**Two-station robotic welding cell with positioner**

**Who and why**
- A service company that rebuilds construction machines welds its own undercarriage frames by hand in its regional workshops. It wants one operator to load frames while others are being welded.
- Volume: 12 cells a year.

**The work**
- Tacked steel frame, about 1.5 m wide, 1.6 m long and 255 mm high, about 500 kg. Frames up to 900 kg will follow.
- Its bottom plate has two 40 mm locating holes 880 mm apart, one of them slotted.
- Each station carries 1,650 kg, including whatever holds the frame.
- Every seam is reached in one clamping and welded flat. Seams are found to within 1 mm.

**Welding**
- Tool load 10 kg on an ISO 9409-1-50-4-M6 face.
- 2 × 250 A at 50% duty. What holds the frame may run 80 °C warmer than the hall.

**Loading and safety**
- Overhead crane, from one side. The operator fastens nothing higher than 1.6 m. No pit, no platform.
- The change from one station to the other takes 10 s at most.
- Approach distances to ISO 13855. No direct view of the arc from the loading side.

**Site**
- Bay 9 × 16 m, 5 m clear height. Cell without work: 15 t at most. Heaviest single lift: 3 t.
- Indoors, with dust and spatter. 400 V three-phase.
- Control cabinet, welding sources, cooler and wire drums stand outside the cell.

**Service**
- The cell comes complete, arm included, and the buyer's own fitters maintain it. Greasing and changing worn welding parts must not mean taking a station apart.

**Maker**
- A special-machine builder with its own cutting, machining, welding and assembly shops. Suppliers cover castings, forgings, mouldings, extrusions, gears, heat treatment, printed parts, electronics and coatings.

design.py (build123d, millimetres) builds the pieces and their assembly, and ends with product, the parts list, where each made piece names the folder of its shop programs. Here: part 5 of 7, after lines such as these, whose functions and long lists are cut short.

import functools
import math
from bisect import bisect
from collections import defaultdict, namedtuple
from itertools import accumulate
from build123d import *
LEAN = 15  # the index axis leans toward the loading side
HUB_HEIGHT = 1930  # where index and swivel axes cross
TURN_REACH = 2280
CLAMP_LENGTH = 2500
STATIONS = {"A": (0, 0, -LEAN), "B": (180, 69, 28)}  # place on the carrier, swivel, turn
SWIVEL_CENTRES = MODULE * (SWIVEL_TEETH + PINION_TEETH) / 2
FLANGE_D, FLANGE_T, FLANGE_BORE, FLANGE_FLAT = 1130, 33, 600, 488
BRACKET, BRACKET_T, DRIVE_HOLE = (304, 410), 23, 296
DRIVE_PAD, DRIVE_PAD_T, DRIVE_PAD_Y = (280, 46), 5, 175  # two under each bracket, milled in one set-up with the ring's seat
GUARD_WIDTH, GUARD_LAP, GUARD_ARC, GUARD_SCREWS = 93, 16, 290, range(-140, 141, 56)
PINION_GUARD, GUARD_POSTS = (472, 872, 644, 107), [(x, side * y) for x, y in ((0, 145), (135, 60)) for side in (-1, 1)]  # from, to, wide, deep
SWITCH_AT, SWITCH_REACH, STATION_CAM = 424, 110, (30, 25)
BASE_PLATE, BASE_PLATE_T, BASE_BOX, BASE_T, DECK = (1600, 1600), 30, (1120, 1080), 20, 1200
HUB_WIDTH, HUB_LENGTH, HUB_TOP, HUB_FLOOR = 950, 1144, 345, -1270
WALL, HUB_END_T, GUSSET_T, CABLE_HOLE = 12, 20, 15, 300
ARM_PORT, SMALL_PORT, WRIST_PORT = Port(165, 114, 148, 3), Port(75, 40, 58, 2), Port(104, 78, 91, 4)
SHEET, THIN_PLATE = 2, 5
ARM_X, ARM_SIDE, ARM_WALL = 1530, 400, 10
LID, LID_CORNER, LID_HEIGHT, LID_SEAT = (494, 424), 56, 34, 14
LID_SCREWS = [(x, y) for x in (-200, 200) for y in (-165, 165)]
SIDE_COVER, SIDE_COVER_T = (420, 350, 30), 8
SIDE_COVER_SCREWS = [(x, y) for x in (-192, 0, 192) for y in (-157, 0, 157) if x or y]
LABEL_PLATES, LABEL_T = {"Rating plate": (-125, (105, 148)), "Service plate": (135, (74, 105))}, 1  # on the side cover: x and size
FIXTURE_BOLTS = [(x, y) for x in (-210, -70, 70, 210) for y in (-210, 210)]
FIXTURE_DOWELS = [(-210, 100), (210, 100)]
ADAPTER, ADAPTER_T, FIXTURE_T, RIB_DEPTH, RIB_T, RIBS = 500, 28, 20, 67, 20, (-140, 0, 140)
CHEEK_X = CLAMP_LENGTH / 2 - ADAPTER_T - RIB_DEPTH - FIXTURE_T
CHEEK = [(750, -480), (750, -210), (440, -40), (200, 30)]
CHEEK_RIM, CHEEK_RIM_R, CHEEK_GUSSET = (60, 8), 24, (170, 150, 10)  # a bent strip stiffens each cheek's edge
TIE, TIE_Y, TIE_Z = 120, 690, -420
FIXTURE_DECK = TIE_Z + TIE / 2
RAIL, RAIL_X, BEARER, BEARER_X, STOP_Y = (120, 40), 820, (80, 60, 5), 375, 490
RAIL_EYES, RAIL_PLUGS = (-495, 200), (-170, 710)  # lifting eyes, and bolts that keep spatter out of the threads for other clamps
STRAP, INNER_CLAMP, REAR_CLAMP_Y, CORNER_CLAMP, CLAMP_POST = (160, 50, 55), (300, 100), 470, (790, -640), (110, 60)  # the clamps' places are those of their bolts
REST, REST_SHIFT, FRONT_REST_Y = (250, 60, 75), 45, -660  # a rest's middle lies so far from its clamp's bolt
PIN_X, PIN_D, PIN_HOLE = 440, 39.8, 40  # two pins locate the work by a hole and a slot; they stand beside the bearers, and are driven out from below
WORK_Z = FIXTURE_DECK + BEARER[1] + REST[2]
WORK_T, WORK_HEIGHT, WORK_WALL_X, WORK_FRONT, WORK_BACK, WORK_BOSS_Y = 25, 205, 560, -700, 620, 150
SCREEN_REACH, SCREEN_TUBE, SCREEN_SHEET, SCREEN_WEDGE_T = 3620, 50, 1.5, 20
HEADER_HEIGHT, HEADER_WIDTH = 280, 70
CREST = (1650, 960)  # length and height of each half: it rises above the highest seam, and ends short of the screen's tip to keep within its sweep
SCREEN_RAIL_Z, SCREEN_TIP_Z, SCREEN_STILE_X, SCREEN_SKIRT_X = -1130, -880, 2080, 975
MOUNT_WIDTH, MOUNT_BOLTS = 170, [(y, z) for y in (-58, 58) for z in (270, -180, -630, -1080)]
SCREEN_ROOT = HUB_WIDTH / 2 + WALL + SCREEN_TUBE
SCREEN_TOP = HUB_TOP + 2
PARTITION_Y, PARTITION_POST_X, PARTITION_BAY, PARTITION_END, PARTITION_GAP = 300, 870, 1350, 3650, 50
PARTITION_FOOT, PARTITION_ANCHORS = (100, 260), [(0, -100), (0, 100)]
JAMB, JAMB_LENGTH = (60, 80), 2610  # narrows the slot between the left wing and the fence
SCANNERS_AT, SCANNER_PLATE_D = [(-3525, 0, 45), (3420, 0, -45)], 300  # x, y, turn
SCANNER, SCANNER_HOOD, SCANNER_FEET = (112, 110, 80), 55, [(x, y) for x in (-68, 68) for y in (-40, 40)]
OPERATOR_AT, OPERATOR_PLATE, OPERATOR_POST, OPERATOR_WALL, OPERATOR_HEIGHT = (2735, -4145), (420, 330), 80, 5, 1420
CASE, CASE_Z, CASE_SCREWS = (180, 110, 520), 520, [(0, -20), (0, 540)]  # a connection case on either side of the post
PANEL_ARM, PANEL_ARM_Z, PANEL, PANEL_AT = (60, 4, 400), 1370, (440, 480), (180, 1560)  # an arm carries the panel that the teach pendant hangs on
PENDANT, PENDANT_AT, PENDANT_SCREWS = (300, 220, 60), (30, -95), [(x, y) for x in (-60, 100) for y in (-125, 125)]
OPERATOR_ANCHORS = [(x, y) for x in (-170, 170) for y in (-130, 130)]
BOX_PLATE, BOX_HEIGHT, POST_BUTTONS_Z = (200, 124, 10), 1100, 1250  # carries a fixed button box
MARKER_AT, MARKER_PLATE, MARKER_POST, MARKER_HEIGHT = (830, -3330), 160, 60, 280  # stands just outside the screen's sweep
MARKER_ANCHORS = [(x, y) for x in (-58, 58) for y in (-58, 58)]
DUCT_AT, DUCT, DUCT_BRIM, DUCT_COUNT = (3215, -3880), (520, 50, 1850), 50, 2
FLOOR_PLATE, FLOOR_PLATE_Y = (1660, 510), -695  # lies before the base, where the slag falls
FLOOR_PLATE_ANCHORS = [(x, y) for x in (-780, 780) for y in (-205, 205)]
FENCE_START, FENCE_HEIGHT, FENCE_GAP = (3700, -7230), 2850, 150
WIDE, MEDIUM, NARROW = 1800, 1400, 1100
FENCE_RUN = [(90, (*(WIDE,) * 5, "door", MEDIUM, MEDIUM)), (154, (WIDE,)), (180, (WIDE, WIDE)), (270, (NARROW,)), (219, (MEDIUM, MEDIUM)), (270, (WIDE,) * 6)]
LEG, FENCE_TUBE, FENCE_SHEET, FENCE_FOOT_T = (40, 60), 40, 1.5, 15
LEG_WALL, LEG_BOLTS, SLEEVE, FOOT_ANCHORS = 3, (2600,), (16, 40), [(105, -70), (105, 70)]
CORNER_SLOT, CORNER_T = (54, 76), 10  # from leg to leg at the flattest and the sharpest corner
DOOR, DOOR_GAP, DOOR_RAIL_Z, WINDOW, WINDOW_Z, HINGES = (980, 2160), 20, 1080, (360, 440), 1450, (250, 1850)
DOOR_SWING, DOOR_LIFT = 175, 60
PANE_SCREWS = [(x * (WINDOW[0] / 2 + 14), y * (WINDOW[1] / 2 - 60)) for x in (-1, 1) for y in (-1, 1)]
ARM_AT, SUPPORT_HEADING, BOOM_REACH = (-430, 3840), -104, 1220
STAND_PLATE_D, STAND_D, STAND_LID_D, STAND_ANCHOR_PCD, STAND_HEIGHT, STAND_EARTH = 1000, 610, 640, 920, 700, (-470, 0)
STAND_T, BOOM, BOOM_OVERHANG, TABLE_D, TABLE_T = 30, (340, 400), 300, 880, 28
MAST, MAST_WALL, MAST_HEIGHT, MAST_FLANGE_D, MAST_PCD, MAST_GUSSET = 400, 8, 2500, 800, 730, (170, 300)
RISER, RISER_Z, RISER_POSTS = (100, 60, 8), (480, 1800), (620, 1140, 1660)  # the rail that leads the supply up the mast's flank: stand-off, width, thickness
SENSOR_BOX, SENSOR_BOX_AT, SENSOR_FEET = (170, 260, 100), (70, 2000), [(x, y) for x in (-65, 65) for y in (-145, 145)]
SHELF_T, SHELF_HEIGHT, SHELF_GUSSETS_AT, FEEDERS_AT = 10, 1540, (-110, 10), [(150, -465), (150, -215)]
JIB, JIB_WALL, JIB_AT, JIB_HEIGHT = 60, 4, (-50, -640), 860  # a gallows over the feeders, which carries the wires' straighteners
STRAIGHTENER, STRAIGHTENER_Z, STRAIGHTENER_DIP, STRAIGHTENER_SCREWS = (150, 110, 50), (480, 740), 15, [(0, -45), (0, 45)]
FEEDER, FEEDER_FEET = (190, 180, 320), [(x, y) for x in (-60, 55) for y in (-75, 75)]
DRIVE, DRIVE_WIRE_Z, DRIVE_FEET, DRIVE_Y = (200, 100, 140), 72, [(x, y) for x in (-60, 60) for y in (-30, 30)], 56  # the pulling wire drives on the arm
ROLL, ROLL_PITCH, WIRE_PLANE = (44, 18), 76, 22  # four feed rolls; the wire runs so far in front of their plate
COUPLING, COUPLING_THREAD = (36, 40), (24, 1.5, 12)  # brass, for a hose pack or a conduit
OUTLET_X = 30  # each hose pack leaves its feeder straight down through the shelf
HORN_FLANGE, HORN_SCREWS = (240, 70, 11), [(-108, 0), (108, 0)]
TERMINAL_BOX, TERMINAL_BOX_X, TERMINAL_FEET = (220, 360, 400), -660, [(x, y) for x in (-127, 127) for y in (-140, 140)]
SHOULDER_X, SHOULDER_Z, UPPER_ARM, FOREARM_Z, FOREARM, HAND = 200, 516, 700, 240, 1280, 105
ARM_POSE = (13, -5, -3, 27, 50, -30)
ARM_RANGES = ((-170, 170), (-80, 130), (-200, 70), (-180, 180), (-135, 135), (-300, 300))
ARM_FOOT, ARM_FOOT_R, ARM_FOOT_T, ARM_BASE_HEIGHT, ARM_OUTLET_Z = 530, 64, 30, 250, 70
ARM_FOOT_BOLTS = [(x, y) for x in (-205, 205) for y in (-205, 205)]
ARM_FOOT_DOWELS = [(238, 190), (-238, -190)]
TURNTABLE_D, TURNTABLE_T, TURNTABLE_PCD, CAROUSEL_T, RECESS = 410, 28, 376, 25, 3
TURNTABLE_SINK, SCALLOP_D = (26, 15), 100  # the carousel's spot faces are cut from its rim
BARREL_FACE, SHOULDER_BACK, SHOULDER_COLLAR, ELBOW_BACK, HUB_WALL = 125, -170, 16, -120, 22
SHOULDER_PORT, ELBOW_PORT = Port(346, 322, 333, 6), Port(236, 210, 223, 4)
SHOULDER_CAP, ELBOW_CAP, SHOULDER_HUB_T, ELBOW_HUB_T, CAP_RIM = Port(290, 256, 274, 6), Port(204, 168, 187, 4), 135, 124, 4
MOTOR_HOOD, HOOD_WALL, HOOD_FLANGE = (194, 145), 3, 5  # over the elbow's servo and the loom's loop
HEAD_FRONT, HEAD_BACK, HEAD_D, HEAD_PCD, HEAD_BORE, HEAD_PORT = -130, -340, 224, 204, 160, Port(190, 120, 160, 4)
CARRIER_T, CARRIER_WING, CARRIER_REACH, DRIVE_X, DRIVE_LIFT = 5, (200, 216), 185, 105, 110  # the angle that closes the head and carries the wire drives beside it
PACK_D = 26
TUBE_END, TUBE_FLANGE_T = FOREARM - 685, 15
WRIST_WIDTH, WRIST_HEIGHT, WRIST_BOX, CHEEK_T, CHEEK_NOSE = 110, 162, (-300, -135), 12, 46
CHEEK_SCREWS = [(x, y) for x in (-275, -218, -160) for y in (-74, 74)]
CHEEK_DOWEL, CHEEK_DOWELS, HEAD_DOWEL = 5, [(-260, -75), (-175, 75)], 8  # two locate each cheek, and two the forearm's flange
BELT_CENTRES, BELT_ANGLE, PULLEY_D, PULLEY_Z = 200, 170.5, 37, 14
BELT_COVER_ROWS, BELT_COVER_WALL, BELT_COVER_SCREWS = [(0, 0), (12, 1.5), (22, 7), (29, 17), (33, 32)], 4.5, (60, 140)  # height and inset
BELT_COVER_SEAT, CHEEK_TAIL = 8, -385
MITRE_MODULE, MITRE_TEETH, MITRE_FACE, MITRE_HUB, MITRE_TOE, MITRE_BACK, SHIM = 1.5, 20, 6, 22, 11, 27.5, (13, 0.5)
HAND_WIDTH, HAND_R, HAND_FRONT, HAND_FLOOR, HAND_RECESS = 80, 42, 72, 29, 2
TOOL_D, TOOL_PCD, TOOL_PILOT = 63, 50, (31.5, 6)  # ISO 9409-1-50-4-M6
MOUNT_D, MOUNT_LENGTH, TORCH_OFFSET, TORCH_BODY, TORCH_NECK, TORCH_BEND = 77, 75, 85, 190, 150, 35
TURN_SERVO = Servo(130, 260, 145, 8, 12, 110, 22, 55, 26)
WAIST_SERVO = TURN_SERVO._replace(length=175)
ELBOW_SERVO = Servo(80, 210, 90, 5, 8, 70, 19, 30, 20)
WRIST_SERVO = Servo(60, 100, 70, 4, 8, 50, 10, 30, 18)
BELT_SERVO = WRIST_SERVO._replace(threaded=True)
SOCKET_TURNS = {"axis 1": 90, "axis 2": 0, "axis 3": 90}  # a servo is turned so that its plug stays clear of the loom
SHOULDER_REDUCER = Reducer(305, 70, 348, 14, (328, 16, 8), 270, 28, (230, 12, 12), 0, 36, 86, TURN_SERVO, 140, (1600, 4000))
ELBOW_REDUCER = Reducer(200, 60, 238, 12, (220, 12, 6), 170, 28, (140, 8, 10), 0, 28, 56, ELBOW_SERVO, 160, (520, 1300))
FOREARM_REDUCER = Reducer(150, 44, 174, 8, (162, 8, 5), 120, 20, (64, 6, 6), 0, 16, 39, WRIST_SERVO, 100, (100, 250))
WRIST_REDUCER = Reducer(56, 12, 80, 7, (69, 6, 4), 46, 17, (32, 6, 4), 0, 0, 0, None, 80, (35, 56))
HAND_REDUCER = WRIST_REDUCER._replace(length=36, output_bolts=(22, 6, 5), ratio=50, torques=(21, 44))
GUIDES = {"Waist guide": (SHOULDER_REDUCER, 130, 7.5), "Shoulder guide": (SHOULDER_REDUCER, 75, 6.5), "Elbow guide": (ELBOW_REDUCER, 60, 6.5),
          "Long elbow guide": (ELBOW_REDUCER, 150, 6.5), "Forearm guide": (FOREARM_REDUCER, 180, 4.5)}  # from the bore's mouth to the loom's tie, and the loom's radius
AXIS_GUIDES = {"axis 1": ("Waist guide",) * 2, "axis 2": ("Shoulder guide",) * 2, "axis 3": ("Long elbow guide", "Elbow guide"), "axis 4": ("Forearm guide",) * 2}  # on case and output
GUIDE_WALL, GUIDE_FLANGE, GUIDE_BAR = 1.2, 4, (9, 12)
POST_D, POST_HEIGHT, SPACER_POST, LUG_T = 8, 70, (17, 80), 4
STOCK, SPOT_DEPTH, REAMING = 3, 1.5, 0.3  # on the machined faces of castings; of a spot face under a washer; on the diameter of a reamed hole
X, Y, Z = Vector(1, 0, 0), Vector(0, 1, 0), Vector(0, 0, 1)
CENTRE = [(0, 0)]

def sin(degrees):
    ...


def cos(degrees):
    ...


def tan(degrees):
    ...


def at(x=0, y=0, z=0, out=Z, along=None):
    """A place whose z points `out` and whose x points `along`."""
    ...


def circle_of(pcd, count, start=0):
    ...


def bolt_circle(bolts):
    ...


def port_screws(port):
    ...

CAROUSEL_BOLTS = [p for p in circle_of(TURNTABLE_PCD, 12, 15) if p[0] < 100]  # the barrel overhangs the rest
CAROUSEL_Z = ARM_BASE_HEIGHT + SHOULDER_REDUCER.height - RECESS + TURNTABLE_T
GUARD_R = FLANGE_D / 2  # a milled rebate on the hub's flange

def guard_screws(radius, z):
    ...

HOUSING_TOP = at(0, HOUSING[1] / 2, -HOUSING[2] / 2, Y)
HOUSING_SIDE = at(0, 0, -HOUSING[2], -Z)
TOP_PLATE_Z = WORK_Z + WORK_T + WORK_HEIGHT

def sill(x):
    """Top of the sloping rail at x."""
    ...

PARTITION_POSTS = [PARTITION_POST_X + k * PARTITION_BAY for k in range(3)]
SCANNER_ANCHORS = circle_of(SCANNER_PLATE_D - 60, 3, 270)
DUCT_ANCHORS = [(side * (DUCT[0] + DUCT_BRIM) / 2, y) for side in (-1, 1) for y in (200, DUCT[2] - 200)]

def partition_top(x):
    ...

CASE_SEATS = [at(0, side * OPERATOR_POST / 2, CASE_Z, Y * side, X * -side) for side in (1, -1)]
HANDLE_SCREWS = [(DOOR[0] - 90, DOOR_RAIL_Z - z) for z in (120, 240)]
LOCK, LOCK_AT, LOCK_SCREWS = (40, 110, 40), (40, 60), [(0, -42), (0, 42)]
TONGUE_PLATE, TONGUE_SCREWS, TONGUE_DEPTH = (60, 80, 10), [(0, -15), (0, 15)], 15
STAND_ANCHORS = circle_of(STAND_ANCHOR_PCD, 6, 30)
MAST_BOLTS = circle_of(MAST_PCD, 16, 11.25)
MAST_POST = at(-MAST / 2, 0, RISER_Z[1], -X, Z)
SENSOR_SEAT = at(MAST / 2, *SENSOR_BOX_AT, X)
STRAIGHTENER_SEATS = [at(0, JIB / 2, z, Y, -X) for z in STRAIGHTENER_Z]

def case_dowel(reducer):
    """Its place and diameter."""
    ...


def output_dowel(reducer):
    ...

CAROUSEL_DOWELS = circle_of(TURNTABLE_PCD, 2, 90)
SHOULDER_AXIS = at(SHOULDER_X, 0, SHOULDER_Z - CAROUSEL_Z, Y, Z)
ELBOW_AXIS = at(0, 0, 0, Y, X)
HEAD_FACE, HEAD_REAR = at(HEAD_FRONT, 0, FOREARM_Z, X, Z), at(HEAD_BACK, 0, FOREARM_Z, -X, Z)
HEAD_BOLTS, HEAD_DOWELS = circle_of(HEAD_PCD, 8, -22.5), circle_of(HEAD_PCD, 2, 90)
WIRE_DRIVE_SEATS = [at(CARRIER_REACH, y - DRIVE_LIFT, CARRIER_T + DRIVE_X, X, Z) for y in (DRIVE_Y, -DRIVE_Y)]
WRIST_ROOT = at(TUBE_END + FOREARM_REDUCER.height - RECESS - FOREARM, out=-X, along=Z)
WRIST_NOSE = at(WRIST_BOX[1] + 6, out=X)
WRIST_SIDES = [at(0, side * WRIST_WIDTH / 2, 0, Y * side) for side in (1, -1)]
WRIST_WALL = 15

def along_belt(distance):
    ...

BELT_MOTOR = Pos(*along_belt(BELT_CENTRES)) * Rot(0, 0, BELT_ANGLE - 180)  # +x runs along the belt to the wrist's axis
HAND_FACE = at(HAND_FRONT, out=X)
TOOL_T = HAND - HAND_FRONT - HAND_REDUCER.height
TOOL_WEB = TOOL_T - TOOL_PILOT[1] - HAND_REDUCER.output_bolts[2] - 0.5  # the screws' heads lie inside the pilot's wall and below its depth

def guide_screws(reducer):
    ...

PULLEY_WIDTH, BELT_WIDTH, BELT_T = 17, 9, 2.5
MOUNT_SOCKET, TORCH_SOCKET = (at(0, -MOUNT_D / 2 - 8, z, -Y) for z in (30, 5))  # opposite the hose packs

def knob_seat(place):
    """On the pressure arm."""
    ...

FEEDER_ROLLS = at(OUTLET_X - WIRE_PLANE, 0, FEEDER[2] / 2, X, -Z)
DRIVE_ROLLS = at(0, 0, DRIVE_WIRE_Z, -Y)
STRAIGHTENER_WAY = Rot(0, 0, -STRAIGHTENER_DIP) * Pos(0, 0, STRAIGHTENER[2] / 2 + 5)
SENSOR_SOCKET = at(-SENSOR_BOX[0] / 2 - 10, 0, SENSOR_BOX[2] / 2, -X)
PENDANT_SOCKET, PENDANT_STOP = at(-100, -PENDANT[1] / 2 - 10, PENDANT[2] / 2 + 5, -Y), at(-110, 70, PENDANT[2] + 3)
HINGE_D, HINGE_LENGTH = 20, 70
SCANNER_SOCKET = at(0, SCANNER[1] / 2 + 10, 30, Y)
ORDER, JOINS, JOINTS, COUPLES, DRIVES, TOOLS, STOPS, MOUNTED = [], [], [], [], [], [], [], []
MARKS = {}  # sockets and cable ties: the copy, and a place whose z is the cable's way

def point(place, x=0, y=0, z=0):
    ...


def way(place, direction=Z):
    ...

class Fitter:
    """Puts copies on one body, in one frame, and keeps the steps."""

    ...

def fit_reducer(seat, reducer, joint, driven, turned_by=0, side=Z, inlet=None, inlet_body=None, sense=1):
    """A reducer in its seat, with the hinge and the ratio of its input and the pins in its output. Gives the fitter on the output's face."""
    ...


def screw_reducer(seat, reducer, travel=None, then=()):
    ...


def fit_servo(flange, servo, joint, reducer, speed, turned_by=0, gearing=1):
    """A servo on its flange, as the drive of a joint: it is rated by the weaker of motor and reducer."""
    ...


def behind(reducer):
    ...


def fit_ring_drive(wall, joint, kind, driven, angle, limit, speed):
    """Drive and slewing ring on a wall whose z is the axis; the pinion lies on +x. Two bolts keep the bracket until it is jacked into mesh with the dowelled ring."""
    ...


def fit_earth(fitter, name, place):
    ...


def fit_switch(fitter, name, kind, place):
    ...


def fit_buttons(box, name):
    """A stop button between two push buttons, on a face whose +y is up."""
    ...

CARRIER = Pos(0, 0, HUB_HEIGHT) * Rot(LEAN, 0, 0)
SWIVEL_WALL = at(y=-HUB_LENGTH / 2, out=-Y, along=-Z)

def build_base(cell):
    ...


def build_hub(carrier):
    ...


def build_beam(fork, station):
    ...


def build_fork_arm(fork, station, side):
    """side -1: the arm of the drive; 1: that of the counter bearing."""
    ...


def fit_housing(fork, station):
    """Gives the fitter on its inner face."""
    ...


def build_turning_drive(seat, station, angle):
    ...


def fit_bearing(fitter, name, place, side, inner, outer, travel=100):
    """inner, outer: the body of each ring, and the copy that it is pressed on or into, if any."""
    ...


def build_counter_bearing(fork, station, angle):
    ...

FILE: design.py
def build_fixture(table, station):
    """Five rests carry the work's bottom plate. Three inner clamps hold that, and two corner clamps its top plate."""
    frame, deck, level, end = table.aside(), FIXTURE_DECK, FIXTURE_DECK + BEARER[1], TIE_Y + TIE / 2
    ties = [frame.put("Fixture tie", at(-CHEEK_X, TIE_Y, TIE_Z, X))]
    halves = [frame.on(Rot(0, 0, angle)) for angle in (0, 180)]
    cheeks = [half.put("Fixture cheek", at(CHEEK_X, out=X), to=ties) for half in halves]
    ties.append(frame.put("Fixture tie", at(-CHEEK_X, -TIE_Y, TIE_Z, X), -Y, 200, cheeks))
    bearers, clamps = [], []
    for side, half, cheek in zip((1, -1), halves, cheeks):
        ribs = [half.put("Fixture rib", at(CHEEK_X + FIXTURE_T, y + RIB_T / 2, 0, -Y), X, to=[cheek]) for y in RIBS]
        half.put("Fixture adapter", at(CLAMP_LENGTH / 2 - ADAPTER_T, out=X), to=ribs)
        for y, tube in zip((TIE_Y, -TIE_Y), ties[::side]):
            half.put("Cheek gusset", at(CHEEK_X, y - CHEEK_GUSSET[2] / 2, deck, Y, -X), Z, to=[cheek, tube])
        half.put("Cheek rim", at(CHEEK_X, 0, CHEEK[-1][1], -Z, -Y), Z, 300, [cheek])
        rail = frame.put("Fixture rail", at(side * RAIL_X, end, deck + RAIL[1] / 2, -Y), Z, to=ties)
        frame.put("Clamp post", at(side * RAIL_X, CORNER_CLAMP[1], deck + RAIL[1], along=X * side), to=[rail])
        bearers.append(frame.put("Fixture bearer", at(side * BEARER_X, end, deck + BEARER[1] / 2, -Y), Z, to=ties))
        rests = [frame.put("Fixture rest", at(side * (INNER_CLAMP[0] + REST_SHIFT), y, level, along=X * side), to=bearers[-1:]) for y in (INNER_CLAMP[1], FRONT_REST_Y)]
        frame.put("Locating pin", at(side * PIN_X, INNER_CLAMP[1], WORK_Z), to=rests[:1], by="press")
        clamps += [at(side * CORNER_CLAMP[0], CORNER_CLAMP[1], TOP_PLATE_Z, along=X * side), at(side * INNER_CLAMP[0], INNER_CLAMP[1], WORK_Z, along=-X * side)]
    stop = frame.put("Fixture stop", at(BEARER[0] / 2 - BEARER_X, STOP_Y, deck + BEARER[1] / 2, X), Z, to=bearers)
    frame.put("Fixture rest", at(0, REAR_CLAMP_Y - REST_SHIFT, level, along=-Y), to=[stop])
    frame.step([frame.copy("Eye bolt", at(x, y, deck + RAIL[1])) for x in (-RAIL_X, RAIL_X) for y in RAIL_EYES], Z)
    frame.screws("ISO4017", 20, 35, at(z=deck + RAIL[1]), [(x, y) for x in (-RAIL_X, RAIL_X) for y in RAIL_PLUGS])
    table.fit(frame, "fixture " + station, -Y, 700)
    for angle in (0, 180):
        table.dowels(MARKS[f"faceplate {station} {angle}"][0], Rot(0, 0, angle) * at(CLAMP_LENGTH / 2, out=-X, along=-Y), FIXTURE_DOWELS, 200)
        table.screws("ISO4017", 20, 60, Rot(0, 0, angle) * at(CLAMP_LENGTH / 2 - ADAPTER_T, out=-X), FIXTURE_BOLTS, 200)
    table.mark("work " + station, table.put("Undercarriage frame", at(z=WORK_Z), travel=600), at(z=WORK_Z))
    for place in (*clamps, at(0, REAR_CLAMP_Y, WORK_Z, along=Y)):
        table.put("Clamp strap", place * at(y=STRAP[1] / 2, out=-Y), Z, 60)
        table.screws("ISO4017", 20, 110, place * at(z=WORK_T + STRAP[2]), CENTRE)

def build_screen_wing(side, station):
    wing, half = side.aside(), SCREEN_TUBE / 2
    mount = wing.put("Screen mount", at(HUB_WIDTH / 2, out=X))
    post = wing.put("Screen post", at(SCREEN_ROOT - half, 0, SCREEN_RAIL_Z - SCREEN_TUBE), X, to=[mount])
    top = wing.put("Screen top rail", at(SCREEN_ROOT, 0, SCREEN_TOP - half, X), to=[post])
    rail = wing.put("Screen rail", at(SCREEN_ROOT, 0, SCREEN_RAIL_Z - half, X), to=[post])
    middle, end, skirt = (wing.put(f"Screen {name} stile", at(x + half, 0, sill(x + half)), -Y, to=others)
                          for name, x, others in (("middle", SCREEN_STILE_X, [top, rail]), ("end", SCREEN_REACH - SCREEN_TUBE, [top]), ("skirt", SCREEN_SKIRT_X, [rail])))
    slope = wing.put("Screen sill", Pos(SCREEN_SKIRT_X, 0, sill(SCREEN_SKIRT_X) - half / cos(LEAN)) * Rot(0, 90 - LEAN, 0) * Rot(0, 0, 180), -Z, to=[middle, end, skirt])
    for name, others in (("inner", [post, top, rail, middle]), ("outer", [top, middle, end, slope]), ("skirt", [rail, skirt, slope])):
        wing.put(f"Screen {name} sheet", at(y=SCREEN_SHEET / 2, out=-Y), to=others)
    for y, face in ((-SCREEN_SHEET / 2, -Y), (SCREEN_SHEET / 2 + SCREEN_WEDGE_T, Y)):
        wing.put("Screen wedge", at(y=y, out=-Y), face, to=[middle, slope])
    fronts, backs = [], []
    for k, x in enumerate((1, SCREEN_REACH / 2)):
        header = wing.on(Pos(x, 0, SCREEN_TOP + HEADER_HEIGHT / 2))
        first = header.put("Screen header", at(y=HEADER_WIDTH / 2, out=-Y), Z, to=[top])
        second = header.put("Screen header", at(y=-HEADER_WIDTH / 2, out=Y), -Y, to=[top, first])
        crest = wing.on(Pos(1 + k * CREST[0], 0, SCREEN_TOP + HEADER_HEIGHT + CREST[1] / 2))
        fronts.append(crest.put("Screen crest", at(y=HEADER_WIDTH / 2, out=-Y), Z, to=[first, *fronts]))
        ribs = [crest.put("Crest rib", at(end, out=X), -Y, to=fronts[-1:]) for end in (10, CREST[0] - 12)[k:]]  # only at ends that are still open for welding
        backs.append(crest.put("Screen crest", at(y=-HEADER_WIDTH / 2, out=Y), -Y, to=[second, fronts[-1], *ribs, *backs]))
    side.fit(wing, "screen wing " + station, X, 600)
    side.screws("ISO4017", 12, 25, at(HUB_WIDTH / 2 + WALL, out=X), MOUNT_BOLTS)


def build_positioner(cell):
    carrier = cell.on(CARRIER, "carrier")
    ports = build_base(cell) + build_hub(carrier)
    forks, housings = {}, []
    for station, (place, swivel, turn) in STATIONS.items():
        side = carrier.on(Rot(0, 0, place))
        fork = forks[station] = side.on(Rot(0, swivel, 0), "fork " + station)
        fit_ring_drive(side.on(SWIVEL_WALL), "swivel " + station, "Swivel", fork.body, -swivel, 185, 20)
        guard = side.on(at(y=GUARD_LAP - FLANGE_T - HUB_LENGTH / 2, out=-Y, along=Z))
        guard.put("Ring guard", travel=120)
        for screw in guard_screws(GUARD_R + SHEET, GUARD_LAP / 2):
            guard.screws("ISO7380", 5, 10, screw, CENTRE)
        bracket = side.on(at(0, -HUB_LENGTH / 2 - DRIVE_PAD_T - BRACKET_T, -SWIVEL_CENTRES, -Y, -Z))
        bracket.step([bracket.copy("Spacer post", at(*p)) for p in GUARD_POSTS], Z)
        bracket.put("Pinion guard", at(-SWIVEL_CENTRES, 0, SPACER_POST[1] + SHEET, -Z), Z, 150)
        bracket.screws("ISO4017", 10, 16, at(z=SPACER_POST[1] + SHEET), GUARD_POSTS)
        fit_switch(side, "zero " + station, "Position switch", at(-SWITCH_AT, -HUB_LENGTH / 2, -SWITCH_AT, -Y))
        ports += build_beam(fork, station) + build_fork_arm(fork, station, -1) + build_fork_arm(fork, station, 1)
        build_counter_bearing(fork, station, turn)
        housings.append(fit_housing(fork, station))
    for station, fork in forks.items():  # the cables are in: a nut clamps the lug at each end of a return lead
        cell.put("Lug nut", MARKS[f"return {station} in"][1] * Pos(0, 0, LUG_T), travel=BASE_BOX[0])
        cell.on(body=fork.body).put("Lug nut", MARKS["brush " + station][1] * Pos(0, 0, LUG_T), travel=ARM_SIDE)
    for seat, (station, (_, _, turn)) in zip(housings, STATIONS.items()):
        build_turning_drive(seat, station, turn)
        cover = seat.put("Housing cover", HOUSING_SIDE)
        for name, (x, _) in LABEL_PLATES.items():
            seat.put(name, HOUSING_SIDE * Pos(x, 0, SIDE_COVER_T), to=[cover], by="glue")
        seat.screws("ISO4762", 6, 20, HOUSING_SIDE * Pos(0, 0, SIDE_COVER_T), SIDE_COVER_SCREWS)
        seat.put("Housing lid", HOUSING_TOP)
        seat.screws("ISO4762", 8, 25, HOUSING_TOP * Pos(0, 0, LID_SEAT), LID_SCREWS)
    for fitter, port, face in ports:
        fitter.cover(port, face)
    for station, (place, _, turn) in STATIONS.items():
        build_screen_wing(carrier.on(Rot(0, 0, place)), station)
        build_fixture(forks[station].on(Pos(0, -TURN_REACH) * Rot(turn, 0, 0), "table " + station), station)


def fit_coupling(fitter, name, place):
    fitter.mark(name, fitter.put("Coupling", place, travel=50), place * Pos(0, 0, COUPLING[1]))


def build_support(floor):
    """`floor` has its origin under the arm and +x along the boom. Gives the fitter on the arm's table."""
    rear, under = floor.on(Pos(-BOOM_REACH, 0)), 2 * STAND_T + STAND_HEIGHT
    stand, top = rear.aside(), under + BOOM[0]
    foot = stand.put("Stand plate")
    drum = stand.put("Stand drum", at(z=STAND_T), to=[foot])
    lid = stand.put("Stand lid", at(z=STAND_T + STAND_HEIGHT), to=[drum])
    axis = at(-BOOM_OVERHANG, 0, under + BOOM[0] / 2, X, Z)
    tube = stand.put("Boom", axis, Z, to=[lid])
    for end in (at(out=-Z), at(z=BOOM_REACH + 2 * BOOM_OVERHANG)):
        stand.put("Boom cap", axis * end, to=[tube])
    stand.mark("arm table", stand.put("Arm table", at(BOOM_REACH, 0, top), to=[tube]), at())
    stand.put("Mast seat", at(z=top), to=[tube])
    flank = at(BOOM_REACH / 2, BOOM[1] / 2, under + BOOM[0] / 2, Y, -X)
    stand.put("Box plate", flank, to=[tube])
    floor.fit(stand, "stand", Z)
    rear.anchor(foot, 20, 160, at(z=STAND_T), STAND_ANCHORS, via=[])
    fit_earth(rear, "Stand earth", at(*STAND_EARTH, STAND_T, along=-X))
    fit_buttons(rear.on(flank * Pos(0, 0, BOX_PLATE[2])), "Arm buttons")
    column = rear.aside(Pos(0, 0, top + 2 * STAND_T))
    flange = column.put("Mast flange", at(z=-STAND_T))
    mast = column.put("Mast", to=[flange])
    column.put("Mast cap", at(z=MAST_HEIGHT), to=[mast])
    for angle in range(0, 360, 90):
        column.put("Mast gusset", Rot(0, 0, angle) * at(MAST / 2, SHELF_T / 2, 0, -Y), Z, to=[flange, mast])
    shelf = column.put("Feeder shelf", at(MAST / 2, 0, SHELF_HEIGHT), X, to=[mast])
    for y in SHELF_GUSSETS_AT:
        column.put("Mast gusset", at(MAST / 2, y - SHELF_T / 2, SHELF_HEIGHT, Y), X, to=[mast, shelf])
    upright = at(MAST / 2 + JIB_AT[0], JIB_AT[1], SHELF_HEIGHT + SHELF_T, along=-Y)
    post = column.put("Jib post", upright, to=[shelf])
    column.put("Jib", at(MAST / 2 + JIB_AT[0], -MAST / 2, SHELF_HEIGHT + SHELF_T + JIB_HEIGHT - JIB / 2, -Y, Z), Z, to=[mast, post])
    column.put("Riser", at(0, MAST / 2 + RISER[0], sum(RISER_Z) / 2, -Y, Z), Y, to=[mast])
    floor.fit(column, "mast", Z)
    column = rear.on(Pos(0, 0, top + 2 * STAND_T))
    column.screws("ISO4017", 20, 55, at(), MAST_BOLTS, via=[])
    for k, place in enumerate([MAST_POST, *(at(0, MAST / 2 + RISER[0], z, Y) for z in RISER_POSTS[::-1])], 1):
        wall = column.on(place)
        wall.mark(f"mast {k}", wall.put("Tie post"), at(-PACK_D - POST_D / 2, 0, 35, Y))
    box = column.on(SENSOR_SEAT)
    box.mark("sensor box", box.put("Sensor box"), SENSOR_SOCKET)
    box.screws("ISO4762", 6, 12, at(z=4), SENSOR_FEET)
    for k, ((x, y), flank) in enumerate(zip(FEEDERS_AT, STRAIGHTENER_SEATS), 1):
        seat = column.on(at(MAST / 2 + x, y, SHELF_HEIGHT + SHELF_T))
        seat.mark(f"feeder {k}", seat.put("Wire feeder"), at())
        seat.screws("ISO4762", 8, 16, at(z=6), FEEDER_FEET, travel=FEEDER[2] + 100)
        seat.put("Pressure knob", knob_seat(FEEDER_ROLLS))
        fit_coupling(seat, f"feeder {k} inlet", at(OUTLET_X, 0, FEEDER[2]))
        fit_coupling(seat, f"feeder {k} outlet", at(OUTLET_X, out=-Z))
        under = seat.on(at(OUTLET_X, 0, -SHELF_T, -Z))
        under.put("Bend support", travel=350)
        under.screws("ISO4762", 6, 20, at(z=HORN_FLANGE[2]), HORN_SCREWS)
        seat = column.on(upright * flank)
        seat.mark(f"straightener {k}", seat.put("Wire straightener"), STRAIGHTENER_WAY * at(STRAIGHTENER[0] / 2, out=X))
        seat.screws("ISO4762", 5, 16, at(z=10), STRAIGHTENER_SCREWS, STRAIGHTENER[2] + 20)
        fit_coupling(seat, f"conduit {k}", STRAIGHTENER_WAY * at(-STRAIGHTENER[0] / 2, out=-X))
    box = floor.on(at(TERMINAL_BOX_X, 0, top))
    box.mark("terminal box", box.put("Terminal box"), at())
    box.screws("ISO4762", 8, 16, at(z=6), TERMINAL_FEET, travel=TERMINAL_BOX[2] + 50)
    return floor.on(at(z=top + TABLE_T))


def fit_guide(face, name, mark):
    reducer, high, _ = GUIDES[name]
    guide = face.put(name, travel=60)
    face.screws("ISO4762", 5, 12, at(z=GUIDE_FLANGE), guide_screws(reducer))
    face.mark(mark, guide, at(z=high))


def fit_arm_drive(seat, link, reducer, servo, joint, driven, angle, speed, sense=1):
    """The reducer goes into the copy `link` from the front with the loom's two guides, the servo from behind. Gives the fitter on the output's face."""
    drive, deep = seat.aside(), reducer is FOREARM_REDUCER  # deep in its tube, this servo goes in with the reducer
    output, (rear, front) = fit_reducer(drive, reducer, joint, driven, angle, sense=sense), AXIS_GUIDES[joint]
    fit_guide(drive.on(at(z=-reducer.length, out=-Z)), rear, joint + " case")
    fit_guide(output, front, joint + " output")
    if deep:
        fit_servo(drive.on(behind(reducer)), servo, joint, reducer, speed)
    seat.link_dowels(link, at(), *case_dowel(reducer))
    seat.fit(drive, joint + " reducer", Z, reducer.length + max(servo.length, GUIDES[rear][1]) + 20)
    screw_reducer(seat, reducer)
    if not deep:
        fit_servo(seat.on(behind(reducer)), servo, joint, reducer, speed, SOCKET_TURNS[joint])
    return Fitter(output.frame, driven, ORDER)


def arm_hinge(fitter, number, on, moves):
    (low, high), now = ARM_RANGES[number - 1], ARM_POSE[number - 1]
    fitter.hinge(f"axis {number}", on, moves, (low - now, high - now))


def fit_belt(cheek, joint, driven):
    """Outside one of the wrist's cheeks. The belt is looped round its two flanged pulleys, and they slide on together."""
    shafts = [(Pos(*along_belt(BELT_CENTRES), PULLEY_Z), joint + " rotor"), (Pos(0, 0, PULLEY_Z), driven)]
    loop, line = cheek.aside(), cheek.on(Rot(0, 0, BELT_ANGLE))
    pulleys = [loop.on(*shaft).put("Wrist pulley") for shaft in shafts]
    loop.steps.append({"put": [belt := line.copy("Wrist belt", at(z=PULLEY_Z + 1.2))], "in_place": "wound"})
    cheek.fit(loop, joint + " belt", Z, 50)
    for shaft in shafts:
        cheek.on(*shaft).screws("ISO4026", 4, 6, at(0.4 * WRIST_SERVO.shaft + 6, 0, PULLEY_WIDTH - 3, X), CENTRE)
    COUPLES.append({"follows": joint + " rotor", "drive": driven, "between": pulleys, "belt": belt})
    cheek.put("Belt cover", at(z=CHEEK_T))
    line.screws("ISO4762", 4, 16, at(z=CHEEK_T + BELT_COVER_SEAT), [(x, 0) for x in BELT_COVER_SCREWS], 50)


def fit_mitre_gear(shaft):
    """`shaft` has its origin at the cones' apex and its flat on +x. The shim is chosen to set the mesh."""
    shaft.put("Mitre shim", at(z=MITRE_BACK), -Z)
    gear = shaft.put("Mitre gear", side=-Z)
    shaft.screws("ISO4026", 4, 6, at(0.4 * WRIST_SERVO.shaft + 6, 0, MITRE_BACK - 5, X), CENTRE)
    return gear


def build_wrist(wrist):
    """`wrist` has its origin where axes 4 and 5 cross."""
    bend, roll = ARM_POSE[4:]
    body = wrist.put("Wrist body", side=X, travel=220)
    wrist.screws("ISO4762", 6, 25, WRIST_ROOT * at(z=-WRIST_WALL, out=-Z), bolt_circle(FOREARM_REDUCER.output_bolts), 600)
    wrist.cover(WRIST_PORT, WRIST_NOSE, "Wrist cover")
    arm_hinge(wrist.on(at(out=Y)), 5, "wrist", "hand")
    groups = [wrist.aside(side) for side in WRIST_SIDES]
    for group, joint, reducer, speed in zip(groups, ("axis 5", "axis 6"), (WRIST_REDUCER, HAND_REDUCER), (350, 500)):
        group.mark(joint + " cheek", group.put("Wrist cheek"), at())
        flange = group.on(BELT_MOTOR)
        flange.hinge(joint + " rotor", "wrist", joint + " rotor")
        fit_servo(flange, BELT_SERVO, joint, reducer, speed)
    DRIVES[-1]["with"] = "axis 5"
    seat = groups[0].on(at(out=-Z))
    seat.link_dowels(MARKS["axis 5 cheek"][0], at(), *case_dowel(WRIST_REDUCER))
    output = fit_reducer(seat, WRIST_REDUCER, "axis 5", "hand", -bend, inlet_body="axis 5 input")
    screw_reducer(seat, WRIST_REDUCER)
    hand = Fitter(wrist.frame * Rot(0, bend, 0), "hand", groups[0].steps)
    pinned = hand.aside()
    block, (spots, d) = pinned.put("Hand"), output_dowel(WRIST_REDUCER)
    Fitter(output.frame, "hand", pinned.steps).link_dowels(block, at(out=-Z), spots, d)
    hand.fit(pinned, "pinned hand", -Y, 100)
    hand.screws("ISO4762", 4, 16, at(y=HAND_FLOOR, out=-Y), bolt_circle(WRIST_REDUCER.output_bolts))
    seat = groups[1].on(at(out=-Z))
    spigot = seat.put("Wrist spigot")
    screw_reducer(seat, WRIST_REDUCER)
    shaft = Fitter(wrist.frame * at(out=-Y), "axis 6 input", groups[1].steps)
    shaft.hinge(shaft.body, "hand", shaft.body)
    fit_bearing(shaft, "Hand", at(z=HAND_WIDTH / 2, out=-Z), -Z, ("wrist", spigot), ("hand", block))
    nose, _ = fit_bearing(shaft, "Mitre", at(z=MITRE_BACK + SHIM[1]), -Z, (shaft.body, None), ("wrist", None))
    ring, _ = fit_bearing(shaft, "Shaft", at(z=WRIST_WIDTH / 2 + CHEEK_T - 6), Z, (shaft.body, None), ("wrist", None))
    shaft.put("Wrist shaft", at(z=MITRE_TOE), to=[ring, nose], by="press")
    gears = [fit_mitre_gear(shaft)]
    for group, side, name in zip(groups, WRIST_SIDES, ("driving cheek", "carrying cheek")):
        wrist.link_dowels(body, side, CHEEK_DOWELS, CHEEK_DOWEL)
        wrist.on(side).fit(group, name, Z, 130)
        wrist.screws("ISO4762", 5, 16, side * at(z=CHEEK_T - 6), CHEEK_SCREWS)
    seat = wrist.on(Rot(0, bend, 0) * HAND_FACE, "hand")
    arm_hinge(seat, 6, "hand", "tool")
    unit, mesh = seat.aside(), Rot(0, 0, 180 / MITRE_TEETH - bend)
    output = fit_reducer(unit, HAND_REDUCER, "axis 6", "tool", roll, inlet=mesh, inlet_body="axis 6 generator")
    gears.append(fit_mitre_gear(unit.on(mesh * Pos(0, 0, -HAND_FRONT), "axis 6 generator")))
    COUPLES.append({"follows": shaft.body, "drive": "axis 6 generator", "ratio": -1, "between": gears})
    seat.link_dowels(block, at(), *case_dowel(HAND_REDUCER))
    seat.fit(unit, "axis 6 reducer", Z, 100)
    screw_reducer(seat, HAND_REDUCER, 150, [Vector(way(seat.frame.inverse())) * 2000])  # from straight above, between the hand and the work
    output = Fitter(output.frame, "tool", ORDER)
    for side, joint in zip(WRIST_SIDES, ("axis 5", "axis 6")):
        fit_belt(wrist.on(side), joint, joint + " input")
    pinned = output.aside()
    pinned.link_dowels(flange := pinned.put("Tool flange"), at(out=-Z), *output_dowel(HAND_REDUCER))
    output.fit(pinned, "pinned tool flange", Z, 100)
    output.screws("ISO4762", 5, 12, at(z=TOOL_WEB), bolt_circle(HAND_REDUCER.output_bolts))
    tool = output.on(at(z=TOOL_T))
    TOOLS.append({"on": flange, "at": point(tool.frame), "payload_kg": 10})
    tool.put("Tool dowel", at(TOOL_PCD / 2, 0, -8), to=[flange], by="press")
    tool.mark("collision mount", tool.put("Collision mount"), MOUNT_SOCKET)
    tool.screws("ISO4762", 6, 20, at(z=10), circle_of(TOOL_PCD, 4, 45), 100)
    tool.mark("torch", tool.put("Torch", at(z=MOUNT_LENGTH), (Y - X).normalized(), 90), at(z=MOUNT_LENGTH))
    tool.screws("ISO4762", 6, 20, at(z=MOUNT_LENGTH + 10), circle_of(TOOL_PCD, 4))


def fit_wire_drives(back):
    """Both drives are screwed to their carrier from its inner side; it then closes the head."""
    unit = back.aside()
    unit.put("Drive carrier")
    for k, place in enumerate(WIRE_DRIVE_SEATS, 1):
        seat = unit.on(place)
        seat.put("Wire drive")
        seat.screws("ISO4762", 6, 12, at(z=-CARRIER_T, out=-Z), DRIVE_FEET)
        seat.put("Pressure knob", at(0, 12 - WIRE_PLANE, DRIVE_WIRE_Z + ROLL[0] + 22))
        for name, side in (("inlet", -1), ("outlet", 1)):
            fit_coupling(seat, f"drive {k} {name}", DRIVE_ROLLS * at(side * DRIVE[0] / 2, 0, WIRE_PLANE, X * side))
    back.fit(unit, "wire drives", -Z, 250)
    back.screws("ISO4762", 8, 16, at(out=-Z), port_screws(HEAD_PORT))


def build_arm(table):
    waist, shoulder, elbow, twist = ARM_POSE[:4]
    base = table.aside()
    base.mark("arm base", base.put("Arm base"), at())
    seat = base.on(at(z=ARM_BASE_HEIGHT))
    arm_hinge(seat, 1, "frame", "carousel")
    plate_face = fit_arm_drive(seat, MARKS["arm base"][0], SHOULDER_REDUCER, WAIST_SERVO, "axis 1", "carousel", waist, 180).on(Pos(0, 0, -RECESS))
    table.dowels(MARKS["arm table"][0], at(), ARM_FOOT_DOWELS)
    table.fit(base, "arm base", Z)
    table.screws("ISO4017", 20, 55, at(z=ARM_FOOT_T), ARM_FOOT_BOLTS, 400)
    turntable = plate_face.put("Turntable", travel=160)
    plate_face.screws("ISO4762", 12, 30, at(z=TURNTABLE_T - TURNTABLE_SINK[1]), bolt_circle(SHOULDER_REDUCER.output_bolts), washers=True)
    carousel = plate_face.on(Pos(0, 0, TURNTABLE_T))
    for p in CAROUSEL_DOWELS:
        carousel.put("Carousel dowel", at(*p, -20), to=[turntable], by="press")
    carousel.mark("carousel", carousel.put("Carousel", travel=160), at())
    carousel.screws("ISO4762", 10, 50, at(z=CAROUSEL_T - SPOT_DEPTH), CAROUSEL_BOLTS, washers=True)

    seat = carousel.on(SHOULDER_AXIS * Pos(0, 0, BARREL_FACE))
    arm_hinge(seat, 2, "carousel", "upper arm")
    link = fit_arm_drive(seat, MARKS["carousel"][0], SHOULDER_REDUCER, TURN_SERVO, "axis 2", "upper arm", shoulder, 170).on(Pos(0, 0, -RECESS))
    link.mark("upper arm", link.put("Upper arm"), at())
    link.screws("ISO4762", 12, 40, at(z=HUB_WALL - SPOT_DEPTH), bolt_circle(SHOULDER_REDUCER.output_bolts), SHOULDER_HUB_T + 30, washers=True)

    knuckle = Pos(SHOULDER_X, 0, SHOULDER_Z - CAROUSEL_Z) * Rot(0, shoulder, 0) * Pos(0, 0, UPPER_ARM) * Rot(0, elbow, 0)
    housing, forearm = carousel.aside(knuckle, "forearm"), carousel.on(knuckle, "forearm")
    housing.mark("elbow", housing.put("Elbow housing"), at())
    seat = housing.on(ELBOW_AXIS * Pos(0, 0, BARREL_FACE))
    arm_hinge(seat, 3, "upper arm", "forearm")
    fit_arm_drive(seat, MARKS["elbow"][0], ELBOW_REDUCER, ELBOW_SERVO, "axis 3", "upper arm", 90 - elbow, 180, sense=-1)
    forearm.fit(housing, "elbow", -Y)
    link.screws("ISO4762", 10, 40, at(UPPER_ARM, 0, HUB_WALL - SPOT_DEPTH), bolt_circle(ELBOW_REDUCER.output_bolts), ELBOW_HUB_T + 30, washers=True)

    forearm.link_dowels(MARKS["elbow"][0], HEAD_FACE, HEAD_DOWELS, HEAD_DOWEL)
    tube = forearm.put("Forearm", HEAD_FACE)
    forearm.screws("ISO4762", 8, 30, HEAD_FACE * Pos(0, 0, TUBE_FLANGE_T), HEAD_BOLTS)
    seat = forearm.on(HEAD_FACE * Pos(0, 0, TUBE_END - HEAD_FRONT))
    arm_hinge(seat, 4, "forearm", "wrist")
    fit_arm_drive(seat, tube, FOREARM_REDUCER, WRIST_SERVO, "axis 4", "wrist", twist, 350)
    build_wrist(forearm.on(Pos(FOREARM, 0, FOREARM_Z) * Rot(twist, 0, 0), "wrist"))

    back = SHOULDER_AXIS * at(z=SHOULDER_BACK, out=-Z)
    cover = carousel.cover(SHOULDER_PORT, back, "Shoulder cover")  # the loom is in: close up
    carousel.put("Servo collar", back * Pos(SHOULDER_REDUCER.offset, 0), to=[cover], by="press")
    link.cover(SHOULDER_CAP, at(z=SHOULDER_HUB_T), "Shoulder cap", CAP_RIM)
    link.cover(ELBOW_CAP, at(UPPER_ARM, 0, ELBOW_HUB_T), "Elbow cap", CAP_RIM)
    back = forearm.on(ELBOW_AXIS * at(z=ELBOW_BACK, out=-Z))
    back.put("Elbow cover")
    back.screws("ISO4762", 5, 12, at(z=HOOD_FLANGE), port_screws(ELBOW_PORT))
    fit_wire_drives(forearm.on(at(HEAD_BACK - CARRIER_T, 0, FOREARM_Z, X, -Y)))


DOOR_AXIS = Pos(LEG[0] + DOOR_GAP / 2, -LEG[1] / 2 - HINGE_D / 2 - FENCE_SHEET, FENCE_GAP)
DOOR_CATCH = at(NARROW - LEG[0] - 130, FENCE_TUBE + THIN_PLATE - LEG[1] / 2, FENCE_GAP + DOOR_RAIL_Z + 180, -Y)
LOCK_SEAT = DOOR_CATCH * at(*LOCK_AT, 0, -Z)
DOOR_BOX = at(NARROW - (LEG[0] + BOX_PLATE[2]) / 2, -(LEG[1] + BOX_PLATE[0]) / 2, BOX_HEIGHT, X)


def build_door(panel):
    """The leaf hangs on two lift-off hinges and opens outward."""
    leaf, half = panel.aside(Pos(LEG[0] + DOOR_GAP, -LEG[1] / 2, FENCE_GAP), "door"), FENCE_TUBE / 2
    stiles = [leaf.put("Door stile", at(half, half))]
    rails = [leaf.put("Door rail", at(FENCE_TUBE, half, z, X), to=stiles) for z in (half, DOOR_RAIL_Z, DOOR[1] - half)]
    stiles.append(leaf.put("Door stile", at(DOOR[0] - half, half), X, to=rails))
    leaf.put("Door brace", at(FENCE_TUBE, FENCE_TUBE - 10, FENCE_TUBE, -Y), to=stiles)
    leaf.put("Door brace", at(DOOR[0] - FENCE_TUBE, FENCE_TUBE - 10 - THIN_PLATE, DOOR_RAIL_Z + half, Y, -X), to=stiles)
    leaf.put("Door sheet", at(out=-Y), to=stiles + rails)
    fittings = Fitter(panel.frame, "door", leaf.steps)
    fittings.put("Tongue plate", LOCK_SEAT * Pos(0, 0, -TONGUE_DEPTH - TONGUE_PLATE[2]), to=stiles[1:])
    for z in HINGES:
        fittings.put("Hinge socket", DOOR_AXIS * Pos(0, 0, z), -Y, to=stiles[:1])
    panel.fit(leaf, "door", Z, 55)
    outside = Fitter(leaf.frame * at(out=-Y), "door", panel.steps)
    window = outside.on(Pos(DOOR[0] / 2, WINDOW_Z))
    window.put("Door pane", at(z=FENCE_SHEET))
    window.screws("ISO7380", 5, 10, at(z=FENCE_SHEET + 3), PANE_SCREWS)
    window.step([window.copy("Nut M5", at(*p, out=-Z)) for p in PANE_SCREWS], -Z)
    outside.put("Door handle", at(HANDLE_SCREWS[0][0], HANDLE_SCREWS[0][1] - 60, FENCE_SHEET))
    outside.screws("ISO7380", 5, 10, at(out=-Z), [(x, -y) for x, y in HANDLE_SCREWS], 80)
    seat = panel.on(LOCK_SEAT)
    pad = seat.on(Pos(0, 0, -TONGUE_DEPTH), "door")
    tongue = pad.put("Lock tongue")
    pad.screws("ISO7380", 5, 10, at(z=3), TONGUE_SCREWS, 60)
    seat.mark("guard lock", lock := seat.put("Guard lock"), at())
    seat.screws("ISO7380", 5, 10, at(z=5), LOCK_SCREWS, 60)
    panel.on(DOOR_AXIS * at(z=HINGES[0], out=-Z)).hinge("door", "frame", "door", (0, DOOR_SWING))
    JOINTS[-1].update(lifts_off=True, holds_by=[tongue, lock])
    STOPS.append({"joint": "door", "at": 0, "between": [stiles[1], "Door stop-1"]})


def build_panel(panel, width, number, tied_to, end):
    """`panel` has +x along the fence and -y outside. tied_to: the place on the floor of the leg round the corner before it; end: what its far leg carries."""
    door = width == "door"
    width, half, frame = NARROW if door else width, FENCE_TUBE / 2, panel.aside()
    size = {WIDE: "Wide", MEDIUM: "Medium", NARROW: "Narrow"}[width]
    low, high = FENCE_GAP + half, FENCE_HEIGHT - half
    heights = [FENCE_GAP + DOOR[1] + DOOR_LIFT + half, high] if door else [low + (high - low) * k / 3 for k in range(4)]
    legs = [frame.put("Fence leg", at(LEG[0] / 2, 0, FENCE_FOOT_T))]
    rails = [frame.put(size + " rail", at(LEG[0], half - LEG[1] / 2, z, X), to=legs) for z in heights]
    legs.append(frame.put("Fence leg", at(width - LEG[0] / 2, 0, FENCE_FOOT_T, along=-X), X, to=rails))
    feet = [at(), at(width, along=-X)]
    plates = [frame.put("Fence foot", place, -Z, to=[leg]) for place, leg in zip(feet, legs)]
    frame.put(("Transom" if door else size) + " sheet", at(y=-LEG[1] / 2, out=-Y), to=legs + rails)
    if door:
        for z in HINGES:
            frame.put("Hinge pin", DOOR_AXIS * Pos(0, 0, z), -Y, to=legs[:1])
        frame.put("Door stop", DOOR_CATCH, Y, to=legs[1:])
    if tied_to:
        cap, other = frame.put("Leg cap", at(LEG[0] / 2, 0, FENCE_HEIGHT), to=legs[:1]), Plane(panel.frame).to_local_coords(tied_to)
        frame.put("Corner strap", at(LEG[0] / 2, 0, FENCE_HEIGHT + CORNER_T, along=Vector(other.X - LEG[0] / 2, other.Y)), to=[cap])
    if end == "corner":
        frame.put("Leg cap", at(width - LEG[0] / 2, 0, FENCE_HEIGHT), to=legs[1:])
    for leg, x, capped in zip(legs, (LEG[0] / 2, width - LEG[0] / 2), (tied_to, end == "corner")):
        if not capped:
            frame.put("Leg plug", at(x, 0, FENCE_HEIGHT), to=[leg], by="press")
    box = DOOR_BOX if door else at(width, 0, BOX_HEIGHT, X) if end == "buttons" else None
    if box:
        frame.put("Box plate", box, to=legs[1:])
    panel.fit(frame, f"fence panel {number}", Z)
    for foot, place in zip(plates, feet):
        panel.anchor(foot, 12, 100, place * Pos(0, 0, FENCE_FOOT_T), FOOT_ANCHORS)
    if tied_to:
        panel.screws("ISO4017", 10, 25, at(other.X, other.Y, FENCE_HEIGHT + 2 * CORNER_T), CENTRE, washers=True)
    if box:
        name = "Door" if door else "Left"
        fit_buttons(panel.on(box * Pos(0, 0, BOX_PLATE[2])), name + " buttons")
        panel.mark(name + " leg", legs[1], at(width))

def build_fence(cell):
    corner, number, last_leg = Vector(*FENCE_START), 0, None
    for k, (heading, widths) in enumerate(FENCE_RUN):
        ahead = Vector(cos(heading), sin(heading))
        if k:  # at a corner the legs meet edge to edge
            before = FENCE_RUN[k - 1][0]
            corner += (Vector(cos(before), sin(before)) + ahead) * (LEG[1] / 2 * abs(tan((heading - before) / 2)) + 2)
        for n, width in enumerate(widths):
            panel, number = cell.on(Pos(corner) * Rot(0, 0, heading)), number + 1
            end = None if n < len(widths) - 1 else "corner" if k < len(FENCE_RUN) - 1 else "buttons"
            build_panel(panel, width, number, None if n else last_leg, end)
            if n:
                for side in (-1, 1):
                    panel.step([panel.copy("Leg sleeve", at(side * LEG_WALL, 0, z, X * side)) for z in LEG_BOLTS], X * side, SLEEVE[1], [Y * 100])
                panel.screws("ISO4017", 10, 100, at(LEG_WALL + SLEEVE[1], out=X), [(0, z) for z in LEG_BOLTS], then=[Y * 100])
                panel.step([panel.copy("Nut M10", at(-LEG_WALL - SLEEVE[1], 0, z, -X)) for z in LEG_BOLTS], -X, 16, [Y * 100])
            if width == "door":
                doorway, width = panel, NARROW
            corner += ahead * width
        last_leg = corner - ahead * (LEG[0] / 2)
    build_door(doorway)


def build_partition(cell, side):
    """side 1: the right half; -1: the left. The sheet faces the loader."""
    floor, half = cell.on(at(y=PARTITION_Y, along=X * side)), FENCE_TUBE / 2
    frame, posts, feet = floor.aside(), [], []
    start = PARTITION_POSTS[0] + half
    for name, x in zip(("inner", "middle", "outer"), PARTITION_POSTS):
        rails = [frame.put("Partition tie", at(x + half - PARTITION_BAY, 0, PARTITION_GAP + half, X), to=posts[-1:])] if posts else []
        if name == "outer":
            rails.append(frame.put("Partition rail", Pos(start, 0, partition_top(start) - half / cos(LEAN)) * Rot(0, 90 - LEAN, 0) * Rot(0, 0, 180), Y, to=posts))
        posts.append(frame.put(f"Partition {name} post", at(x, 0, FENCE_FOOT_T), X, to=rails))
        feet.append(frame.put("Partition foot", at(x), -Z, to=posts[-1:]))
    frame.put("Partition sheet", at(y=SHEET / 2 - side * (half + SHEET / 2), out=-Y), -Y * side, to=posts + rails)
    floor.fit(frame, f"{'right' if side > 0 else 'left'} partition", Y * side, 400, [X * 3200])
    for foot, x in zip(feet, PARTITION_POSTS):
        floor.anchor(foot, 12, 100, at(x, 0, FENCE_FOOT_T), PARTITION_ANCHORS, travel=40)


def build_loading_bay(cell):
    """Two scanners in the rear corners cover each other's shadows. The operator's post stands in their fields, so start and reset are at the fence's left end."""
    for side in (1, -1):
        build_partition(cell, side)
    floor = cell.on(Pos(-PARTITION_END - JAMB[1] / 2 - 5, (HUB_HEIGHT - FENCE_FOOT_T) * tan(LEAN)))
    jamb = floor.aside()
    foot = jamb.put("Partition foot")
    jamb.put("Screen jamb", Pos(0, 0, FENCE_FOOT_T) * Rot(LEAN, 0, 0) * at(along=-Y), Z, to=[foot])
    floor.fit(jamb, "jamb", Z)
    floor.anchor(foot, 12, 100, at(z=FENCE_FOOT_T), PARTITION_ANCHORS, travel=40)
    for k, (x, y, turn) in enumerate(SCANNERS_AT, 1):
        floor = cell.on(Pos(x, y) * Rot(0, 0, turn))
        floor.anchor(floor.put("Scanner plate"), 12, 100, at(z=FENCE_FOOT_T), SCANNER_ANCHORS)
        floor.mark(f"Scanner {k}", floor.put("Area scanner", at(z=FENCE_FOOT_T)), at(z=FENCE_FOOT_T) * SCANNER_SOCKET)
        floor.screws("ISO7380", 5, 10, at(z=FENCE_FOOT_T + 3), SCANNER_FEET, 200)
    floor = cell.on(Pos(*OPERATOR_AT))
    column, front = floor.aside(), at(0, -OPERATOR_POST / 2, POST_BUTTONS_Z, -Y)
    panel = at(PANEL_AT[0], OPERATOR_POST / 2 + PANEL_ARM[2] + THIN_PLATE, PANEL_AT[1], -Y)
    foot = column.put("Operator plate")
    column.mark("Operator post", post := column.put("Operator post", at(z=FENCE_FOOT_T), to=[foot]), at())
    column.put("Operator cap", at(z=FENCE_FOOT_T + OPERATOR_HEIGHT), to=[post])
    column.put("Box plate", front, to=[post])
    arm = column.put("Panel arm", at(0, OPERATOR_POST / 2, PANEL_ARM_Z, Y), to=[post])
    column.put("Pendant panel", panel, Y, to=[arm])
    floor.fit(column, "operator's post", Z)
    floor.anchor(foot, 12, 100, at(z=FENCE_FOOT_T), OPERATOR_ANCHORS)
    fit_buttons(floor.on(front * Pos(0, 0, BOX_PLATE[2])), "Operator buttons")
    for name, place in zip(("pendant case", "button case"), CASE_SEATS):
        seat = floor.on(Pos(0, 0, FENCE_FOOT_T) * place)
        seat.mark(name, seat.put("Connection case"), at())
        seat.screws("ISO4762", 6, 12, at(z=4), CASE_SCREWS)
    seat = floor.on(panel * Pos(*PENDANT_AT, THIN_PLATE))
    seat.mark("pendant", seat.put("Teach pendant"), PENDANT_SOCKET)
    seat.screws("ISO7380", 5, 10, at(z=3), PENDANT_SCREWS)
    seat.put("Stop button", PENDANT_STOP)
    floor = cell.on(Pos(0, FLOOR_PLATE_Y))
    floor.anchor(floor.put("Floor plate", side=-Y), 8, 60, at(z=THIN_PLATE), FLOOR_PLATE_ANCHORS)
    floor = cell.on(Pos(*MARKER_AT))
    marker = floor.aside()
    foot = marker.put("Marker plate")
    post = marker.put("Marker post", at(z=FENCE_FOOT_T), to=[foot])
    marker.put("Marker plug", at(z=FENCE_FOOT_T + MARKER_HEIGHT), to=[post], by="press")
    floor.fit(marker, "marker", Z)
    floor.anchor(foot, 12, 100, at(z=FENCE_FOOT_T), MARKER_ANCHORS)
    for k in range(DUCT_COUNT):
        floor = cell.on(Pos(DUCT_AT[0], DUCT_AT[1] + k * (DUCT[2] + 2)))
        floor.anchor(floor.put("Floor duct", at(0, DUCT[2], DUCT[1], -Z), Z, 60), 8, 60, at(z=THIN_PLATE), DUCT_ANCHORS)


def build_cell():
    cell = Fitter(Location(), "frame", ORDER)
    build_positioner(cell)
    build_arm(build_support(cell.on(Pos(*ARM_AT) * Rot(0, 0, SUPPORT_HEADING))))
    build_loading_bay(cell)
    build_fence(cell)


# =====================================================================================================================
# Wiring but for the hose packs. Controller and welding sources stand in cabinets of their own.
#   400 V, eleven servo channels of the controller: one hybrid cable or two thin ones to each motor (U, V, W, PE), with its 24 V brake output
#       and a twisted, separately screened pair that both feeds and reads its encoder. Ring servos 7.5 A, turn servos 6.5 A, the arm's 0.6 to 6.5 A.
#   24 V, 2 A from the controller, fused 1 A on the junction board: the forks' button boxes and the zero switches.
#   24 V safety inputs, each on two channels; they cut the drives: the forks' stop buttons in series, the four fixed stop buttons, the pendant's stop and enabling switch,
#       the station switches, the guard lock, both scanners, and the collision mount, whose contacts come by the torch, the first hose packs and their feeder's supply pack.
#       The scanners switch their fields by the index axis's safe position, so that the passing screen is blanked and the floor ahead of it is not.
#   Earth: a lead of its own to the base and to the arm's stand, and a core to each motor.
#   42 V, 4 A from each welding source to its wire feeder, in one supply pack with weld current, gas and water; 2 A go on through the feed pack to its drive on the elbow.
#   24 V, 0.3 A and the search and arc signals go on from the second feeder to the seam sensor's box on the mast.
#   Weld current, 2 x 250 A at half duty (2 x 175 A without end): feeder, feed pack, drive, torch pack, torch, work, fixture, insulated faceplate, brush, return lead.

SERVO_NETS = {"U": "black", "V": "brown", "W": "grey", "PE": "green-yellow", "brake+": "red", "brake-": "blue", "data+": "white", "data-": "violet", "data screen": "clear"}
CRASH_NETS = ["CRASH1_OUT", "CRASH1_BACK", "CRASH2_OUT", "CRASH2_BACK"]
FIXED_BUTTONS = {"Operator": ("HOLD", "CALL"), "Left": ("START", "RESET"), "Door": ("REQUEST", "RESET"), "Arm": ("WIRE_INCH", "GAS_TEST")}  # on either side of the stop button
COLOURS = "brown blue black white grey pink red violet green yellow orange turquoise".split()
BOARD_PLUGS = {  # place on the board, nets from pin 1 on
    "J1": (0, 34, ["+24V", "GND", "STOP1_OUT", "STOP1_BACK", "STOP2_OUT", "STOP2_BACK", "START_B", "RELEASE_B", "START_A", "RELEASE_A", "ZERO_B", "ZERO_A"]),
    "J2": (52, 12, ["+24V_FUSED", "GND", "STOP1_OUT", "STOP1_ON", "STOP2_OUT", "STOP2_ON", "START_A", "RELEASE_A"]),
    "J3": (-52, 12, ["+24V_FUSED", "GND", "STOP1_ON", "STOP1_BACK", "STOP2_ON", "STOP2_BACK", "START_B", "RELEASE_B"]),
    "J4": (52, -28, ["+24V_FUSED", "GND", "ZERO_A"]),
    "J5": (-52, -28, ["+24V_FUSED", "GND", "ZERO_B"]),
}
SWITCH_PINS = (1, 3, 4)  # +24 V, 0 V and output of a three-wire switch on M12, IEC 60947-5-2
FEED_PACKS, FEED_LOOP = (2900, 2850), [(40, -60, -500), (160, -160, -1000), (400, -120, -750)]  # cut lengths, and the way that the fitter leads them
TORCH_PACKS, TORCH_BOW = (1940, 1900), [(150, -210, 450), (500, -40, 630), (900, 60, 720), (1250, 70, 700)]
WELD_AMPS, LEAD_R, SERVO_BUNDLE_R, RETURN_R = 350, 3.9, 10, 9


def plug(mark, by, place=Location(), **more):
    copy, frame = MARKS[mark]
    return {"on": copy, "by": by, "at": point(frame * place), "out": way(frame * place), "row": way(frame * place, X), **more}


def lug(mark, side):
    return plug(mark, "ring M10", at(out=side, along=Z))


def motor_socket(joint):
    return plug(joint + " in", "M23 9", keyed="coding ring, set differently for each axis")


def board_plug(ref):
    return {"board": "Junction board-1", "ref": ref, "keyed": "coding keys"}


def open_end(mark, place):
    return {key: value for key, value in plug(mark, "open", place).items() if key != "on"}


def tie(mark, x=0, y=0, **more):
    copy, frame = MARKS[mark]
    return {"tie": copy, "at": point(frame, x, y), "along": way(frame), **more}


def stuck(mark, x, y, z):
    copy, frame = MARKS[mark]
    return {"by": "tape", "on": copy, "at": point(frame, x, y, z), "along": way(frame)}


def sleeved(*via):
    return {"via": list(via), "cover": "braid"}


def near(mark, *points):
    return [point(MARKS[mark][1], *p) for p in points]


def servo_cable(start, motor, amps):
    """Power cores, a brake pair and a twisted data pair in a screen of its own; the outer screen lies on the plugs' shells."""
    loads = [(1.5, amps)] * 3 + [(1.5, 0)] + [(0.75, 0.8)] * 2 + [(0.25, 0.1)] * 2 + [(0.25, 0)]
    cores = [[f"{motor} {net}", str(k), str(k), f"{colour} {section} mm2", load] for k, ((net, colour), (section, load)) in enumerate(zip(SERVO_NETS.items(), loads), 1)]
    return {"kind": "4x1.5 + (2x0.75)C + (2x0.25 twisted)C screened hybrid robot cable", "d": 11.5, "from": start, "to": motor, "cores": cores}
